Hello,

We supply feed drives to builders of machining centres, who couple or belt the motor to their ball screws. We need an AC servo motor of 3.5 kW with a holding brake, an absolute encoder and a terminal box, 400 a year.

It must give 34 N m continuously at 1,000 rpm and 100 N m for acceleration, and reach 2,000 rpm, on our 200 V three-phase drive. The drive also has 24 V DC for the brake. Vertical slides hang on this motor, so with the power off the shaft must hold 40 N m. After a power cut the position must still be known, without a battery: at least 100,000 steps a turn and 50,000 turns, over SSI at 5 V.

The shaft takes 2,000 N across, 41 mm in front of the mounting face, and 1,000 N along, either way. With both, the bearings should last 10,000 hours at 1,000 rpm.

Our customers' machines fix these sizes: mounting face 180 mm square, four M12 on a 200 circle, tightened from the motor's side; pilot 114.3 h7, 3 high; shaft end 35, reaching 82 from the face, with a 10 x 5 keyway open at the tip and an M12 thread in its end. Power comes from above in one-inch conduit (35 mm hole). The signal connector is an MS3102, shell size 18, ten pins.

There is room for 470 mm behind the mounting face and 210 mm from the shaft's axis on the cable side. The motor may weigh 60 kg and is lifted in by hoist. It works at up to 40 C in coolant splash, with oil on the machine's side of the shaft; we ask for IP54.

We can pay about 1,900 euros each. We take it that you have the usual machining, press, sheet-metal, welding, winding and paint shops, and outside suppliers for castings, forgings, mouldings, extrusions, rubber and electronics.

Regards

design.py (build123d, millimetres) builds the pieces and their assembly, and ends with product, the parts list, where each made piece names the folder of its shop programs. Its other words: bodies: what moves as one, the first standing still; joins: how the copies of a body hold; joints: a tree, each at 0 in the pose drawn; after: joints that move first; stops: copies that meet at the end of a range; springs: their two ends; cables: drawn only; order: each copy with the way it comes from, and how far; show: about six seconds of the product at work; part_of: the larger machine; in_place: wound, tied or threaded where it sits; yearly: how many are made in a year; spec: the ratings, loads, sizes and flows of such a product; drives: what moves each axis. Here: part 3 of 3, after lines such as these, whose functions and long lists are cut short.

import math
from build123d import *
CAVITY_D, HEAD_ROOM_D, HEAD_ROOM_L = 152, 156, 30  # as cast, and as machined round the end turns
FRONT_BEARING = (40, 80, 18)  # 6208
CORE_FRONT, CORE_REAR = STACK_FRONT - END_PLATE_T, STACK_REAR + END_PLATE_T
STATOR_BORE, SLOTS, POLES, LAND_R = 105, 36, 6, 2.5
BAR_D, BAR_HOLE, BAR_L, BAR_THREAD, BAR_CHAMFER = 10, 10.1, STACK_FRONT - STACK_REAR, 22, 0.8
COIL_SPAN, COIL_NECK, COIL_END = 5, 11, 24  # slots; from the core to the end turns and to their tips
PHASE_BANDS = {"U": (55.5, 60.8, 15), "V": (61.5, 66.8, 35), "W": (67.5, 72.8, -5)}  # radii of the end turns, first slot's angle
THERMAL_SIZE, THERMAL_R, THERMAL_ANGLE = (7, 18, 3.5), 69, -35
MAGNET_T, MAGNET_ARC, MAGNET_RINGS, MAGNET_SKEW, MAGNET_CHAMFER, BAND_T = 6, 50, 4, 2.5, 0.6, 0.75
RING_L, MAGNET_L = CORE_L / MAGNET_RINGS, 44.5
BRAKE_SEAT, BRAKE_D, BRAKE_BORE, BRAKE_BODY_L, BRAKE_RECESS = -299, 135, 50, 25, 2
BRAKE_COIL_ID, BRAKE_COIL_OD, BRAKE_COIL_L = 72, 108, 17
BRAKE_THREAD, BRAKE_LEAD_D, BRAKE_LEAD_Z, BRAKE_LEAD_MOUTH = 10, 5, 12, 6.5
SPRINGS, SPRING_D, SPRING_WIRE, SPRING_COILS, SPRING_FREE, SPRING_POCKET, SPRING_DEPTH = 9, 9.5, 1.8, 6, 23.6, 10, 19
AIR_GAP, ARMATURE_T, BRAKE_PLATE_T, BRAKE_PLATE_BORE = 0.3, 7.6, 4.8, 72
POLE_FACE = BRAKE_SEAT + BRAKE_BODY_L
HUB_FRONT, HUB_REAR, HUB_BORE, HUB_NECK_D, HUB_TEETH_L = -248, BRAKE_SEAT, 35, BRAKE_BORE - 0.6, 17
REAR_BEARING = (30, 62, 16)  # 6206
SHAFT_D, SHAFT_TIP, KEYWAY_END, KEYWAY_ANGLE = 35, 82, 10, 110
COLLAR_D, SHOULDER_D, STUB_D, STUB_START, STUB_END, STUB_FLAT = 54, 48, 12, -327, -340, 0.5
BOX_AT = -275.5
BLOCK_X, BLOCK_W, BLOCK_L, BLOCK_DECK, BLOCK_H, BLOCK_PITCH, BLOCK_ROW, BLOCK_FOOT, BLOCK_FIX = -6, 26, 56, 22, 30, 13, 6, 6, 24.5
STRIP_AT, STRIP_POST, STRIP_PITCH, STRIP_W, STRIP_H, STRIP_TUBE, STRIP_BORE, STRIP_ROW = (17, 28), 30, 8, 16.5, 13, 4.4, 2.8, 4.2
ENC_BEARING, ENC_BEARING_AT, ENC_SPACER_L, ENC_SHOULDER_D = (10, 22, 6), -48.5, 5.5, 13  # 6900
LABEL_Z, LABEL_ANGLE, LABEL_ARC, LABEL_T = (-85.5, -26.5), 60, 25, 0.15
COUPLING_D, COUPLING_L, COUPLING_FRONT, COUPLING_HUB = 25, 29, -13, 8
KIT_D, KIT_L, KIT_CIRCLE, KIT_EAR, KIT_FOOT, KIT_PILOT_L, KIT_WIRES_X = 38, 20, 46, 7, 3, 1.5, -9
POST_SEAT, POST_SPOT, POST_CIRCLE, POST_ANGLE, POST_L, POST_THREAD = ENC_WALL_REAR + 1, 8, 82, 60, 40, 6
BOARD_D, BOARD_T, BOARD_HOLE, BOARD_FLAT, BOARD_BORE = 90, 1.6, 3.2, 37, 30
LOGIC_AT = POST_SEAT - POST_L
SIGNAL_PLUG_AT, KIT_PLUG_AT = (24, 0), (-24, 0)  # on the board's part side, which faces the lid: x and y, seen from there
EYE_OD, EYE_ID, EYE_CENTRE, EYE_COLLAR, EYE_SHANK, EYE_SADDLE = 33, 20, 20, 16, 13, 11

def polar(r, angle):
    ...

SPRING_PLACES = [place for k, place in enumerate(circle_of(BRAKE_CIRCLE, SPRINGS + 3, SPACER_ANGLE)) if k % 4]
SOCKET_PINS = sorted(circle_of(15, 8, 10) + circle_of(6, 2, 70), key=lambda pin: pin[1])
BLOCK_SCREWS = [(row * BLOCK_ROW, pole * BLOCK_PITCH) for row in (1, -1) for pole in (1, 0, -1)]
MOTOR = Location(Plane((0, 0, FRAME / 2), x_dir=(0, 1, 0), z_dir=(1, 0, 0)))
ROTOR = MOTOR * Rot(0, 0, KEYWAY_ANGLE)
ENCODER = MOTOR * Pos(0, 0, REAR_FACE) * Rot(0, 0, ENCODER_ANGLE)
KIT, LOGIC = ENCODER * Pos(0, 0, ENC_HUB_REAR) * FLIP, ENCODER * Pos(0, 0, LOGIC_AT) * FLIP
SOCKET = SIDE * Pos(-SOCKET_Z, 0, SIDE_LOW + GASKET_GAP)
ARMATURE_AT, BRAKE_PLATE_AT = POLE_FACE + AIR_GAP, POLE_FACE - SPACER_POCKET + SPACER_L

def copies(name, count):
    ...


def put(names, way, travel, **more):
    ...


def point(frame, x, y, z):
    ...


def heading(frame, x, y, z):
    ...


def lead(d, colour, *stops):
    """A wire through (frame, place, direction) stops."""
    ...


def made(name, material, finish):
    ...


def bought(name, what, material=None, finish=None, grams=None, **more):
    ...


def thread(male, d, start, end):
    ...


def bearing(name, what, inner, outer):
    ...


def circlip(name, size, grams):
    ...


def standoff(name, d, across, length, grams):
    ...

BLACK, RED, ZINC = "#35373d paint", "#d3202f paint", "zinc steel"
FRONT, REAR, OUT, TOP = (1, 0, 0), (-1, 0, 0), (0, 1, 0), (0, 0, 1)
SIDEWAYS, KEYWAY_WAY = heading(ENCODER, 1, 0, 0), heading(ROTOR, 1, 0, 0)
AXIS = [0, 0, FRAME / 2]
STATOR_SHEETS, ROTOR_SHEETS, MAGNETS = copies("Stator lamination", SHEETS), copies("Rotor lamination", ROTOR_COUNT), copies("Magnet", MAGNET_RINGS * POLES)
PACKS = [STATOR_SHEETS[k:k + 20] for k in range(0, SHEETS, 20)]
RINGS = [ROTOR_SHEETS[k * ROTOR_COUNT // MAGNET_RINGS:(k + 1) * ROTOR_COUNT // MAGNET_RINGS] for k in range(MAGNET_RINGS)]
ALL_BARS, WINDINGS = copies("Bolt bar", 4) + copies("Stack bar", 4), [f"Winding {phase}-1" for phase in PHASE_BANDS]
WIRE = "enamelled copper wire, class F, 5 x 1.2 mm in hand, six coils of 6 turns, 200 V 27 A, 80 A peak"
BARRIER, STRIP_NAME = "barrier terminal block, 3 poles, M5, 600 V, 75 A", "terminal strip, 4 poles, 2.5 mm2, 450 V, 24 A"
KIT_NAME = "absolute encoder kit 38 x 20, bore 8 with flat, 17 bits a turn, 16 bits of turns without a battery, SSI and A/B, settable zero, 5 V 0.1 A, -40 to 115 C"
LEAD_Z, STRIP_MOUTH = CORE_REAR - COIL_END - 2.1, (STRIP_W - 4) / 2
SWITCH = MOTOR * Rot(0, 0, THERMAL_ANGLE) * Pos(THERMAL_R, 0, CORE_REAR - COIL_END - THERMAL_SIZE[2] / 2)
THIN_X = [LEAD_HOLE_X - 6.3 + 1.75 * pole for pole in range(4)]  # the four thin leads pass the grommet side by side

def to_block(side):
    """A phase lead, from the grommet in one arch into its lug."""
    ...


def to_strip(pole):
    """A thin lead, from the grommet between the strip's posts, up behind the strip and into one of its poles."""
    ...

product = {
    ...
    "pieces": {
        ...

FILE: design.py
        **made("Brake spring", "spring steel", "spring steel"),
        **made("Brake spacer", "free-cutting steel 11SMnPb30", "steel"),
        **made("Armature", "mild steel S235", "blackened steel"),
        **made("Friction disc", "aluminium 6061-T6", "aluminium"),
        **made("Brake plate", "mild steel S235", "blackened steel"),
        **made("Brake hub", "stainless steel 303", "stainless steel"),
        **made("Terminal box", "steel DC01", BLACK),
        **made("Lid lug", "steel DC01", BLACK),
        **made("Box lid", "steel DC01", BLACK),
        **made("Box gasket", "rubber NBR", "black rubber"),
        **made("Lid gasket", "foam", "black rubber"),  # self-adhesive closed-cell nitrile foam
        **made("Encoder housing", "aluminium A356", RED),
        **made("Encoder lid", "aluminium 6061-T6", RED),
        **made("Encoder gasket", "rubber NBR", "red rubber"),
        **made("Window cover", "steel DC01", BLACK),
        **made("Window gasket", "rubber NBR", "black rubber"),
        **made("Encoder shaft", "stainless steel 303", "stainless steel"),
        **made("Encoder spacer", "stainless steel 303", "stainless steel"),
        **made("Logic board", "FR4", "green plastic"),
        # Liners, wedges, windings, papers, wraps, band and brake coil are bought as paper, strip, wire and tape; the maker cuts and winds them
        **bought("Slot liners", "36 slot liners of aramid paper 0.3, class H", "aramid paper", "#e8dfc0 plastic", 70),
        **bought("Slot wedges", "36 slot wedges of glass laminate 1 mm", "glass laminate", "#c9c27a plastic", 60),
        **{k: v for phase in PHASE_BANDS for k, v in bought(f"Winding {phase}", f"{WIRE}, phase {phase}", "copper", "copper", 1040).items()},

        **bought("Phase papers", "2 phase separators of aramid paper 0.4, class H", "aramid paper", "#e8dfc0 plastic", 4),  # they are tucked in between the coils
        **{k: v for end in ("Front", "Rear") for k, v in bought(f"{end} coil wrap", f"mica-glass tape, half lapped to 0.5, class H, for the {end.lower()} end turns", "glass fibre", "#e8dfc0 plastic", 18).items()},
        **bought("Thermal switch", "winding thermal switch 130 C, opens when hot, 250 V 2.5 A", "steel in a sleeve", "white plastic", 3),
        **bought("Magnet", "arc magnet NdFeB N35UH, R45 x R51 x 50 degrees x 44.5, nickel plated, not magnetised", "NdFeB", "nickel", 83),  # the banded rotor is magnetised as a whole, to six poles
        **bought("Rotor band", "resin-bonded glass banding tape, class H", "glass fibre", "#c9b36a plastic", 80),
        # The bearings have the clearance C3, of which their m5 seats take up a part
        **bearing("Front bearing", "deep groove ball bearing 6208-2RS C3, 40 x 80 x 18", 110, 260),
        **bearing("Rear bearing", "deep groove ball bearing 6206-2RS C3, 30 x 62 x 16", 60, 140),
        **bearing("Encoder bearing", "deep groove ball bearing 6900-2Z C3, 10 x 22 x 6", 4.7, 5.3),
        **circlip("Front circlip", FRONT_BEARING[0], 6), **circlip("Rear circlip", REAR_BEARING[0], 3.2), **circlip("Hub circlip", HUB_BORE, 4.1), **circlip("Encoder circlip", ENC_BEARING[0], 0.4),
        **bought("Bore circlip", "bore circlip DIN 472 22 x 1, groove 23 x 1.1", "spring steel", "blackened spring steel", 1, flexible=True),
        **bought("Shaft seal", "rotary shaft seal 40 x 62 x 7, type AS, nbr", "rubber", "black rubber", 27),
        **bought("Wave washer", "wave spring washer for bearing 6206, 61.6 x 52.3 x 0.7, 4.8 high when free, 120 N at 2.8", "spring steel", "bright steel", 4.6),
        **bought("Encoder wave washer", "wave spring washer for bearing 6900, 21.7 x 17 x 0.3, 2.2 high when free, 20 N at 1.5", "spring steel", "bright steel", 0.4),
        **bought("Clamp sealing ring", "copper sealing ring DIN 7603 A 5 x 9 x 1", "copper", "copper", 0.4),
        **bought("Lid sealing ring", "copper sealing ring DIN 7603 A 4 x 8 x 1", "copper", "copper", 0.3),  # they earth the lid too, on bare spots
        **bought("Lid nut", "CLINCH M4"),
        **bought("Hub key", "parallel key DIN6885 A 10 x 8 x 32, steel C45", "steel C45", "bright steel", 18),
        **bought("Core key", "parallel key DIN6885 B 8 x 7 x 90, steel C45", "steel C45", "bright steel", 39),
        **bought("Friction lining", "moulded brake lining, ring 110 x 80 x 1.5, asbestos-free, friction 0.35 to 0.45 dry on steel, 250 C", "brake lining", "#5b5148 plastic", 13),
        **bought("Brake coil", "potted brake coil 24 V 36 W, class F", "copper", "#b8322c plastic", 430),
        **bought("Eyebolt", "lifting eye bolt M8 x 13, ring 33 x 20, collar 16, 80 kg, zinc-plated", "forged steel", ZINC, 44, threads=[thread(True, 8, (0, 0, -EYE_SHANK), (0, 0, 0))]),
        **bought("Dowel", "ISO2338 4x12"),
        **bought("O-ring", "ORING 116x2"),
        **{k: v for name in ("Front bolt", "Rear bolt") for k, v in bought(f"{name} washer", "spring lock washer M6, DIN 7980, square section, 6.1 x 9.9 x 1.6", ZINC, ZINC, 0.5).items()},
        **{k: v for name in ("Earth", "Encoder", "Holder", "Brake") for k, v in bought(f"{name} washer", "spring lock washer M5, DIN 7980, square section, 5.1 x 8.8 x 1.6", ZINC, ZINC, 0.4).items()},
        # Screws without a lock washer, except the terminals', are set with thread locker
        **{name: {"bought": size, "finish": ZINC} for name, size in {
            "Drain screw": "ISO4026 M5x6", "Front bolt": "ISO4762 M6x50", "Rear bolt": "ISO4762 M6x110", "Clamp screw": "ISO4762 M5x30", "Brake screw": "ISO4762 M5x30", "Holder screw": "ISO4762 M5x16", "Encoder screw": "ISO4762 M5x25",
            "Brake plate screw": "ISO10642 M5x30", "Box screw": "ISO7045 M5x10", "Earth screw": "ISO7045 M5x12", "Block screw": "ISO7045 M4x16", "Terminal screw": "ISO7045 M5x8", "Strip screw": "ISO7045 M2.5x12",
            "Lid screw": "ISO7045 M4x8", "Set screw": "ISO4026 M4x6", "Board screw": "ISO7045 M3x6", "Encoder lid screw": "ISO4762 M3x16", "Connector screw": "ISO7045 M3x10", "Cover screw": "ISO7045 M3x6",
            "Kit screw": "ISO4762 M3x10", "Kit hub screw": "ISO4762 M3x8"}.items()},
        **bought("Grommet", "rubber grommet for a 20 mm hole, 20 x 15, 1.5 mm panel", "rubber", "black rubber", 1.5, flexible=True),
        **bought("Terminal block", BARRIER, "bakelite", "black plastic", 32),
        **bought("Terminal links", BARRIER, "brass", "nickel", 12, threads=[thread(False, 5, (x, y, BLOCK_DECK), (x, y, BLOCK_DECK - 6)) for x, y in BLOCK_SCREWS]),
        **bought("Ring terminal", "crimp ring terminal DIN 46234, M5, 4-6 mm2", "copper, tinned", "tin", 1.4),
        **bought("Strip housing", STRIP_NAME, "pa6", "white plastic", 3.5), **bought("Strip tubes", STRIP_NAME, "brass", "brass", 3.8), **bought("Strip clamps", STRIP_NAME, ZINC, ZINC, 1.5),
        **bought("Coupling", "bellows coupling 25 x 29, bores 12 and 10, 2 N m, set screws", "stainless steel", "stainless steel", 35,
                 threads=[thread(False, 4, (0, STUB_D / 2, -COUPLING_HUB / 2), (0, COUPLING_D / 2, -COUPLING_HUB / 2)),
                          thread(False, 4, (ENC_BEARING[0] / 2, 0, COUPLING_HUB / 2 - COUPLING_L), (COUPLING_D / 2, 0, COUPLING_HUB / 2 - COUPLING_L))]),
        **bought("Encoder kit", KIT_NAME, "pbt", "black plastic", 32), **bought("Encoder kit hub", KIT_NAME, "stainless steel", "stainless steel", 12),
        **standoff("Long post", 3, 5.5, POST_L, 8.91), **standoff("Strip post", 2.5, 5, STRIP_POST, 5.5),
        **bought("Signal plug", "JST PH socket, side entry, with keyed plug, 10 poles, 2 A", "pa6", "white plastic", 1.2),
        **bought("Kit plug", "JST PH socket, side entry, with keyed plug, 6 poles, 2 A", "pa6", "white plastic", 0.8),
        **bought("Connector", "box receptacle MS3102A18-1P, 10 pins, keyed, 250 V 13 A", "aluminium", "#5c5f55 paint", 30),
        **bought("Connector gasket", "flange gasket for MS3102 shell size 18", "rubber", "black rubber", 0.4),
        **bought("Connector cap", "push-on dust cap for shell size 18", "LDPE", "#d8474d plastic", 1.8, flexible=True),
        **bought("Label", "self-adhesive aluminium foil label 59 x 27, blank", "aluminium", "aluminium", 0.6),
    },
    "bodies": {
        "frame": ["Front bracket-1"],
        # the friction disc turns with the hub, and also floats along its teeth by the air gap
        "rotor": ["Shaft-1", *copies("Balance plate", 2), *copies("Core key", 2), *ROTOR_SHEETS, *MAGNETS, "Rotor band-1", "Front bearing inner ring-1", "Front circlip-1", "Rear bearing inner ring-1", "Rear circlip-1",
                  "Brake hub-1", "Hub key-1", "Hub circlip-1", "Friction disc-1", *copies("Friction lining", 2), "Coupling-1", *copies("Set screw", 2), "Encoder shaft-1", *copies("Encoder bearing inner ring", 2),
                  "Encoder spacer-1", "Encoder circlip-1", "Encoder kit hub-1", "Kit hub screw-1"],
        "armature": ["Armature-1"],
    },
    "joins": [
        *[[bar, plate, "weld"] for bar in ALL_BARS for plate in copies("End plate", 2)],  # TIG in the chamfers, with the stack under the press
        # The welds are dressed flush, the spigots are skimmed true to the bore, and the stack's two joints get a film of sealant; none of this is drawn
        ["Slot liners-1", STATOR_SHEETS[0], "glue"], ["Slot wedges-1", "Slot liners-1", "glue"], *[[phase, "Slot liners-1", "glue"] for phase in WINDINGS],  # the varnish bonds every sheet
        ["Thermal switch-1", "Winding W-1", "glue"],  # laced on before varnishing
        *[[name, "Winding V-1", "glue"] for name in copies("Phase papers", 2)], *[[f"{end} coil wrap-1", "Winding W-1", "glue"] for end in ("Front", "Rear")],  # by the varnish
        *[[dowel_copy, "Stack bar-3", "press"] for dowel_copy in copies("Dowel", 2)], ["Dowel-3", "Rear housing-1", "press"],
        *[[plate, "Shaft-1", "press"] for plate in copies("Balance plate", 2)],  # shrunk on at 200 C, and later drilled for balance
        *[[name, "Shaft-1", "glue"] for name in ROTOR_SHEETS],  # retaining compound takes up the play of bore and keys
        # each magnet is bonded to all the sheets under it
        *[[name, RINGS[k // POLES][len(RINGS[0]) // 2], "glue"] for k, name in enumerate(MAGNETS)],
        *[["Rotor band-1", name, "glue"] for name in MAGNETS],
        ["Front bearing inner ring-1", "Shaft-1", "press"], ["Rear bearing inner ring-1", "Shaft-1", "press"], ["Shaft seal-1", "Front bracket-1", "press"],
        ["Brake coil-1", "Brake body-1", "glue"],
        *[[name, "Friction disc-1", "glue"] for name in copies("Friction lining", 2)],  # hot-bonded with phenolic adhesive, then ground flat and to 7 over both
        *[[name, "Terminal box-1", "weld"] for name in copies("Lid lug", 2)],  # spot welds
        ["Lid gasket-1", "Box lid-1", "glue"],
        *[[name, f"Lid lug-{2 - k // 2}", "press"] for k, name in enumerate(copies("Lid nut", 4))],
        *[[ring, "Encoder shaft-1", "press"] for ring in copies("Encoder bearing inner ring", 2)],
        ["Signal plug-1", "Logic board-1", "solder"], ["Kit plug-1", "Logic board-1", "solder"],
        ["Connector cap-1", "Connector-1", "press"], ["Label-1", "Encoder housing-1", "glue"],
    ],
    "joints": [
        {"name": "shaft", "type": "hinge", "on": "frame", "moves": "rotor", "at": AXIS, "axis": list(FRONT), "after": {"brake": AIR_GAP}},
        {"name": "brake", "type": "slide", "on": "frame", "moves": "armature", "at": point(MOTOR, 0, 0, ARMATURE_AT), "axis": list(REAR), "range": [0, AIR_GAP]},
    ],
    "stops": [{"joint": "brake", "at": 0, "between": ["Armature-1", "Friction lining-1"]}, {"joint": "brake", "at": AIR_GAP, "between": ["Armature-1", "Brake body-1"]}],
    "springs": [{"copy": f"Brake spring-{k + 1}", "from": ["frame", point(MOTOR, *p, POLE_FACE - SPRING_DEPTH)], "to": ["armature", point(MOTOR, *p, ARMATURE_AT)]} for k, p in enumerate(SPRING_PLACES)],
    # 36 turns a phase and 6.4 mWb a pole give 1.4 N m an ampere, and 170 V between lines at 2,000 rpm; warm it is 1.3 N m an ampere, and the currents are those of the warm motor.
    # The brake's nine springs press with 1,500 N, which holds 50 N m at the linings' least friction of 0.35; notches and teeth let the braked shaft rock 0.3 degrees.
    "drives": [{"joint": "shaft", "by": ["Winding U-1", MAGNETS[0]], "rated": 34, "peak": 100, "speed": 12000, "brake": True}],
    # Supplies, all from the servo drive in its cabinet, which fuses them, and whose stop circuit takes off both the phases and the brake's 24 V:
    # - 200 V three-phase, 27 A, 80 A peak for seconds: barrier block U, V, W, 6 mm2 leads to the windings, which meet in the star link; earth on its own screw
    # - 24 V DC, 1.5 A, from the drive's brake output: strip poles 1 and 2, two leads to the brake coil
    # - 24 V, 10 mA, the drive's overheat input: strip poles 3 and 4, two leads to the thermal switch
    # - 5 V DC, 0.25 A: connector, ten wires to the logic board, six wires to the encoder kit; the clock comes, and A, B and the SSI position return, as RS-422 pairs
    "cables": [
        *[lead(4.2, colour, (MOTOR, ((inner + outer) / 2, 4.4 * side, LEAD_Z), (1, 0, 0)), (MOTOR, (HEAD_ROOM_D / 2 - 2, 4.4 * side, LEAD_Z), (1, 0, 0)), *to_block(side))
          for colour, side, (inner, outer, _) in zip(("red", "white", "black"), (-1, 0, 1), PHASE_BANDS.values())],
        lead(3, "yellow", *[(MOTOR, (*polar(r, angle), CORE_REAR - COIL_END - 1.5), (*polar(1, angle + 75), 0)) for r, angle in ((58, 50), (64, 70), (70, 90))]),
        *[lead(1.6, "blue", (MOTOR, (BRAKE_COIL_OD / 2, side, BRAKE_SEAT + BRAKE_LEAD_Z), (1, 0, 0)), (MOTOR, (BRAKE_D / 2 - 1.5, side, BRAKE_SEAT + BRAKE_LEAD_Z - 0.5), (1, 0, 0)),
               (MOTOR, (BRAKE_D / 2 + 4.5, side, BRAKE_SEAT + BRAKE_LEAD_Z + 6), (0, 0, 1)), (MOTOR, (BRAKE_D / 2 + 4.5, side, BOX_AT + THIN_X[pole] - 8), (0, 0, 1)),
               (MOTOR, (BRAKE_D / 2 + 12.5, side, BOX_AT + THIN_X[pole]), (1, 0, 0)), *to_strip(pole)) for pole, side in ((0, 0.9), (1, -0.9))],
        *[lead(1.4, "grey", (SWITCH, (side, THERMAL_SIZE[1] / 2, 0), (0, 1, 0)), (MOTOR, (CAVITY_D / 2 - 5 + side, -17, BOX_AT + THIN_X[pole] + 3.5), (0.4, 1, -0.4)),
               (MOTOR, (CAVITY_D / 2 + 7, -4 - side, BOX_AT + THIN_X[pole]), (1, 0.45, 0)), *to_strip(pole)) for pole, side in ((2, 0.8), (3, -0.8))],
        *[lead(0.9, colour, (KIT, (KIT_WIRES_X, 5 - 2 * k, KIT_L), (0, 0, 1)), (LOGIC, (KIT_PLUG_AT[0] + 4.8, 5 - 2 * k, BOARD_T + 2.7), (-1, 0, 0)))
          for k, colour in enumerate(("red", "black", "orange", "yellow", "blue", "white"))],
        *[lead(0.9, colour, (LOGIC, (SIGNAL_PLUG_AT[0] + 4.8, 9 - 2 * k, BOARD_T + 2.7), (1, 0, 0)), (LOGIC, (BOARD_FLAT - 3, 9 - 2 * k, BOARD_T + 2.7), (1, 0, 0)),
               (ENCODER, (BOARD_FLAT + 6, y, LOGIC_AT + 2), (0.7, 0, 1)), (SOCKET, (x + 4, y, -21), (-1, 0, 0.9)), (SOCKET, (x, y, -13), (0, 0, 1)))
          for k, (colour, (x, y)) in enumerate(zip(("red", "black", "orange", "purple", "blue", "grey", "white", "green", "yellow", "brown"), SOCKET_PINS))],
    ],
    "order": [
        # the stator's sheets are counted into packs, and the packs are stacked
        *[{"group": f"pack {k + 1}", "steps": [{"put": pack[:1]}, *[put(name, FRONT, 1) for name in pack[1:]]]} for k, pack in enumerate(PACKS)],
        {"put": ["End plate-1"]},
        *[put(f"@pack {k + 1}", FRONT, 1) for k in range(len(PACKS))],
        put("End plate-2", FRONT, 1),
        put(ALL_BARS, FRONT, BAR_L + 4),
        put("Slot liners-1", FRONT, BAR_L + 5),
        *[{"put": [name], "in_place": "wound"} for name in WINDINGS],  # wound on a former and fed through the slots' mouths
        put("Slot wedges-1", FRONT, BAR_L + 30),
        put("Phase papers-1", FRONT, 20), put("Phase papers-2", REAR, 20), put("Thermal switch-1", REAR, 10),
        *[{"put": [f"{end} coil wrap-1"], "in_place": "wound"} for end in ("Front", "Rear")],
        put("Dowel-1", FRONT, 10), put("Dowel-2", REAR, 10),
        {"group": "front shield", "steps": [
            {"put": ["Front bracket-1"]}, put("Drain screw-1", (0, 0, -1), 10),
            put(["Front bearing inner ring-1", "Front bearing outer ring-1"], REAR, 35), put("Bearing clamp-1", REAR, 15),
            put(copies("Clamp sealing ring", 4), FRONT, 12), put(copies("Clamp screw", 4), FRONT, 42)]},
        # the rotor's sheets are stacked into four rings, all sheets of a ring the same way round
        *[{"group": f"ring {k + 1}", "steps": [{"put": ring[:1]}, *[put(name, REAR, 1) for name in ring[1:]]]} for k, ring in enumerate(RINGS)],
        {"group": "rotor", "steps": [
            {"put": ["Shaft-1"]},
            put("Balance plate-1", REAR, 305), put("Core key-1", KEYWAY_WAY, 15), put("Core key-2", KEYWAY_WAY, 15),
            *[put(f"@ring {k + 1}", REAR, CORE_FRONT - k * RING_L - STUB_END + 2) for k in range(MAGNET_RINGS)],
            put("Balance plate-2", REAR, 120),
            *[put(name, heading(ROTOR, *polar(1, 360 * k / POLES + (k // POLES - 1.5) * MAGNET_SKEW), 0), 15) for k, name in enumerate(MAGNETS)],
            {"put": ["Rotor band-1"], "in_place": "wound"},
            put("Hub key-1", KEYWAY_WAY, 10),
            # a sleeve through the seal's seat presses on the bearing's inner ring, and the circlip follows it
            put("@front shield", FRONT, 125), put("Front circlip-1", FRONT, 92), put("Shaft seal-1", FRONT, 88)]},
        put("@rotor", FRONT, 330),
        put(copies("Front bolt washer", 4), FRONT, 12), put(copies("Front bolt", 4), FRONT, 60),
        # the brake is built round its hub, gauged and tested on the bench, and goes on the shaft whole and in the open
        {"group": "disc", "steps": [{"put": ["Friction disc-1"]}, put("Friction lining-1", REAR, 5), put("Friction lining-2", FRONT, 5)]},
        {"group": "brake", "steps": [
            {"put": ["Brake body-1"]},
            put("Brake coil-1", FRONT, 20), put(copies("Brake spring", SPRINGS), FRONT, 22), put(copies("Brake spacer", 3), FRONT, 10),
            put("Armature-1", FRONT, 18), put("@disc", FRONT, 10), put("Brake hub-1", FRONT, 45), put("Brake plate-1", FRONT, 15), put(copies("Brake plate screw", 3), FRONT, 40)]},
        put("@brake", REAR, 95), put("Hub circlip-1", REAR, 45),
        # a sleeve presses on the rear bearing's inner ring, with the shaft's tip on the anvil and the flange clear of it, so no ball takes the force
        put(["Rear bearing inner ring-1", "Rear bearing outer ring-1"], REAR, 36), put("Rear circlip-1", REAR, 20),
        {"group": "coupling", "steps": [{"put": ["Coupling-1"]}, put("Set screw-2", SIDEWAYS, 10)]},  # this screw stays backed off until the encoder is on
        put("@coupling", REAR, 15), put("Set screw-1", KEYWAY_WAY, 10),
        # the rear shield centres on the floating bearing before it meets anything else, and draws off over it again
        {"group": "rear shield", "steps": [
            {"put": ["Rear housing-1"]},
            put("Dowel-3", REAR, 10), put("Bearing holder-1", REAR, 15), put(copies("Holder washer", 4), REAR, 10), put(copies("Holder screw", 4), REAR, 26), put("Wave washer-1", FRONT, 105)]},
        put("@rear shield", REAR, 135),
        put(copies("Rear bolt washer", 4), REAR, 10), put(copies("Rear bolt", 4), REAR, 115),
        # the applied brake turns with the shaft until its threads show in the four holes; its coil is switched on as the screws are tightened
        put(copies("Brake washer", 4), REAR, 10), put(copies("Brake screw", 4), REAR, 42),
        put("O-ring-1", REAR, 18),
        *[{"group": f"lug {k}", "steps": [{"put": [f"Lid lug-{k}"]}, put([f"Lid nut-{5 - 2 * k}", f"Lid nut-{6 - 2 * k}"], (0, -1, 0), 22)]} for k in (1, 2)],
        {"group": "box", "steps": [{"put": ["Terminal box-1"]}, put("@lug 1", OUT, 25), put("@lug 2", OUT, 25), put("Grommet-1", (0, -1, 0), 6)]},
        put("Box gasket-1", OUT, 5), put("@box", OUT, 10), put(copies("Box screw", 4), OUT, 90),
        put("Earth washer-1", OUT, 80), put("Earth screw-1", OUT, 90),
        put(["Terminal block-1", "Terminal links-1"], OUT, 80), put(copies("Block screw", 2), OUT, 90),
        put(copies("Ring terminal", 3), OUT, 70), put(copies("Terminal screw", 6), OUT, 75),
        put(copies("Strip post", 2), OUT, 85), put(["Strip housing-1", "Strip tubes-1", "Strip clamps-1"], OUT, 50), put(copies("Strip screw", 2), OUT, 55),
        {"group": "lid", "steps": [{"put": ["Box lid-1"]}, put("Lid gasket-1", (0, -1, 0), 5)]},
        put("@lid", OUT, 8), put(copies("Lid sealing ring", 4), OUT, 5), put(copies("Lid screw", 4), OUT, 14),
        {"group": "logic", "steps": [{"put": ["Logic board-1"]}, put(["Signal plug-1", "Kit plug-1"], REAR, 5)]},
        # the encoder's bearings are pressed on by their inner rings, with the shaft's collar on the anvil; the spindle then slides into the housing whole
        {"group": "spindle", "steps": [
            {"put": ["Encoder shaft-1"]},
            put(["Encoder bearing inner ring-1", "Encoder bearing outer ring-1"], FRONT, 35), put("Encoder spacer-1", FRONT, 30),
            put(["Encoder bearing inner ring-2", "Encoder bearing outer ring-2"], FRONT, 24), put("Encoder circlip-1", FRONT, 18)]},
        {"group": "encoder", "steps": [
            {"put": ["Encoder housing-1"]},
            put("@spindle", FRONT, 85), put("Encoder wave washer-1", FRONT, 52), put("Bore circlip-1", FRONT, 50),
            put(["Encoder kit-1", "Encoder kit hub-1"], REAR, 28), put(copies("Kit screw", 2), REAR, 32), put("Kit hub screw-1", REAR, 20),
            put(copies("Long post", 3), REAR, 48), put("@logic", REAR, 5), put(copies("Board screw", 3), REAR, 10),
            put("Connector gasket-1", SIDEWAYS, 15), put("Connector-1", SIDEWAYS, 28), put(copies("Connector screw", 4), SIDEWAYS, 30),
            put("Label-1", heading(ENCODER, *polar(1, LABEL_ANGLE + LABEL_ARC / 2), 0), 10)]},
        put("@encoder", REAR, 48),
        put(copies("Encoder washer", 4), REAR, 80), put(copies("Encoder screw", 4), REAR, 105),
        # With the brake lifted, the shaft turns the coupling's screw to the window, and the kit's hub screw turns the flat under it; it is tightened there.
        # Keys, flats and dowels then fix the code to the poles, and the angle that is left is stored in the kit as its zero.
        put("Window gasket-1", SIDEWAYS, 5), put("Window cover-1", SIDEWAYS, 5), put(copies("Cover screw", 4), SIDEWAYS, 10),
        put("Encoder gasket-1", REAR, 12), put("Encoder lid-1", REAR, 12), put(copies("Encoder lid screw", 4), REAR, 22),
        put("Connector cap-1", SIDEWAYS, 16), put(copies("Eyebolt", 2), TOP, 20),
    ],
    "show": [{"move": {"brake": AIR_GAP}, "seconds": 0.3}, {"move": {"shaft": 90}, "seconds": 0.6}, {"move": {"shaft": 180}, "seconds": 0.6}, {"move": {"shaft": 1080}, "seconds": 2.2},
             {"move": {"shaft": 0}, "seconds": 2.2}, {"move": {"brake": 0}, "seconds": 0.3}],
    "part_of": "machine tool",
    "spec": {"size": [500, None, None], "grams": 48000,
             "volts": 200, "watts": 3500, "mates": [["Front bracket-1", "PCD 200"], ["Shaft-1", "M12"]],
             "loads": [{"joint": "shaft", "newton_metres": 100}, {"on": "Shaft-1", "newtons": 2000, "way": [0, 0, -1], "at": point(MOTOR, 0, 0, SHAFT_TIP / 2)}]},
}
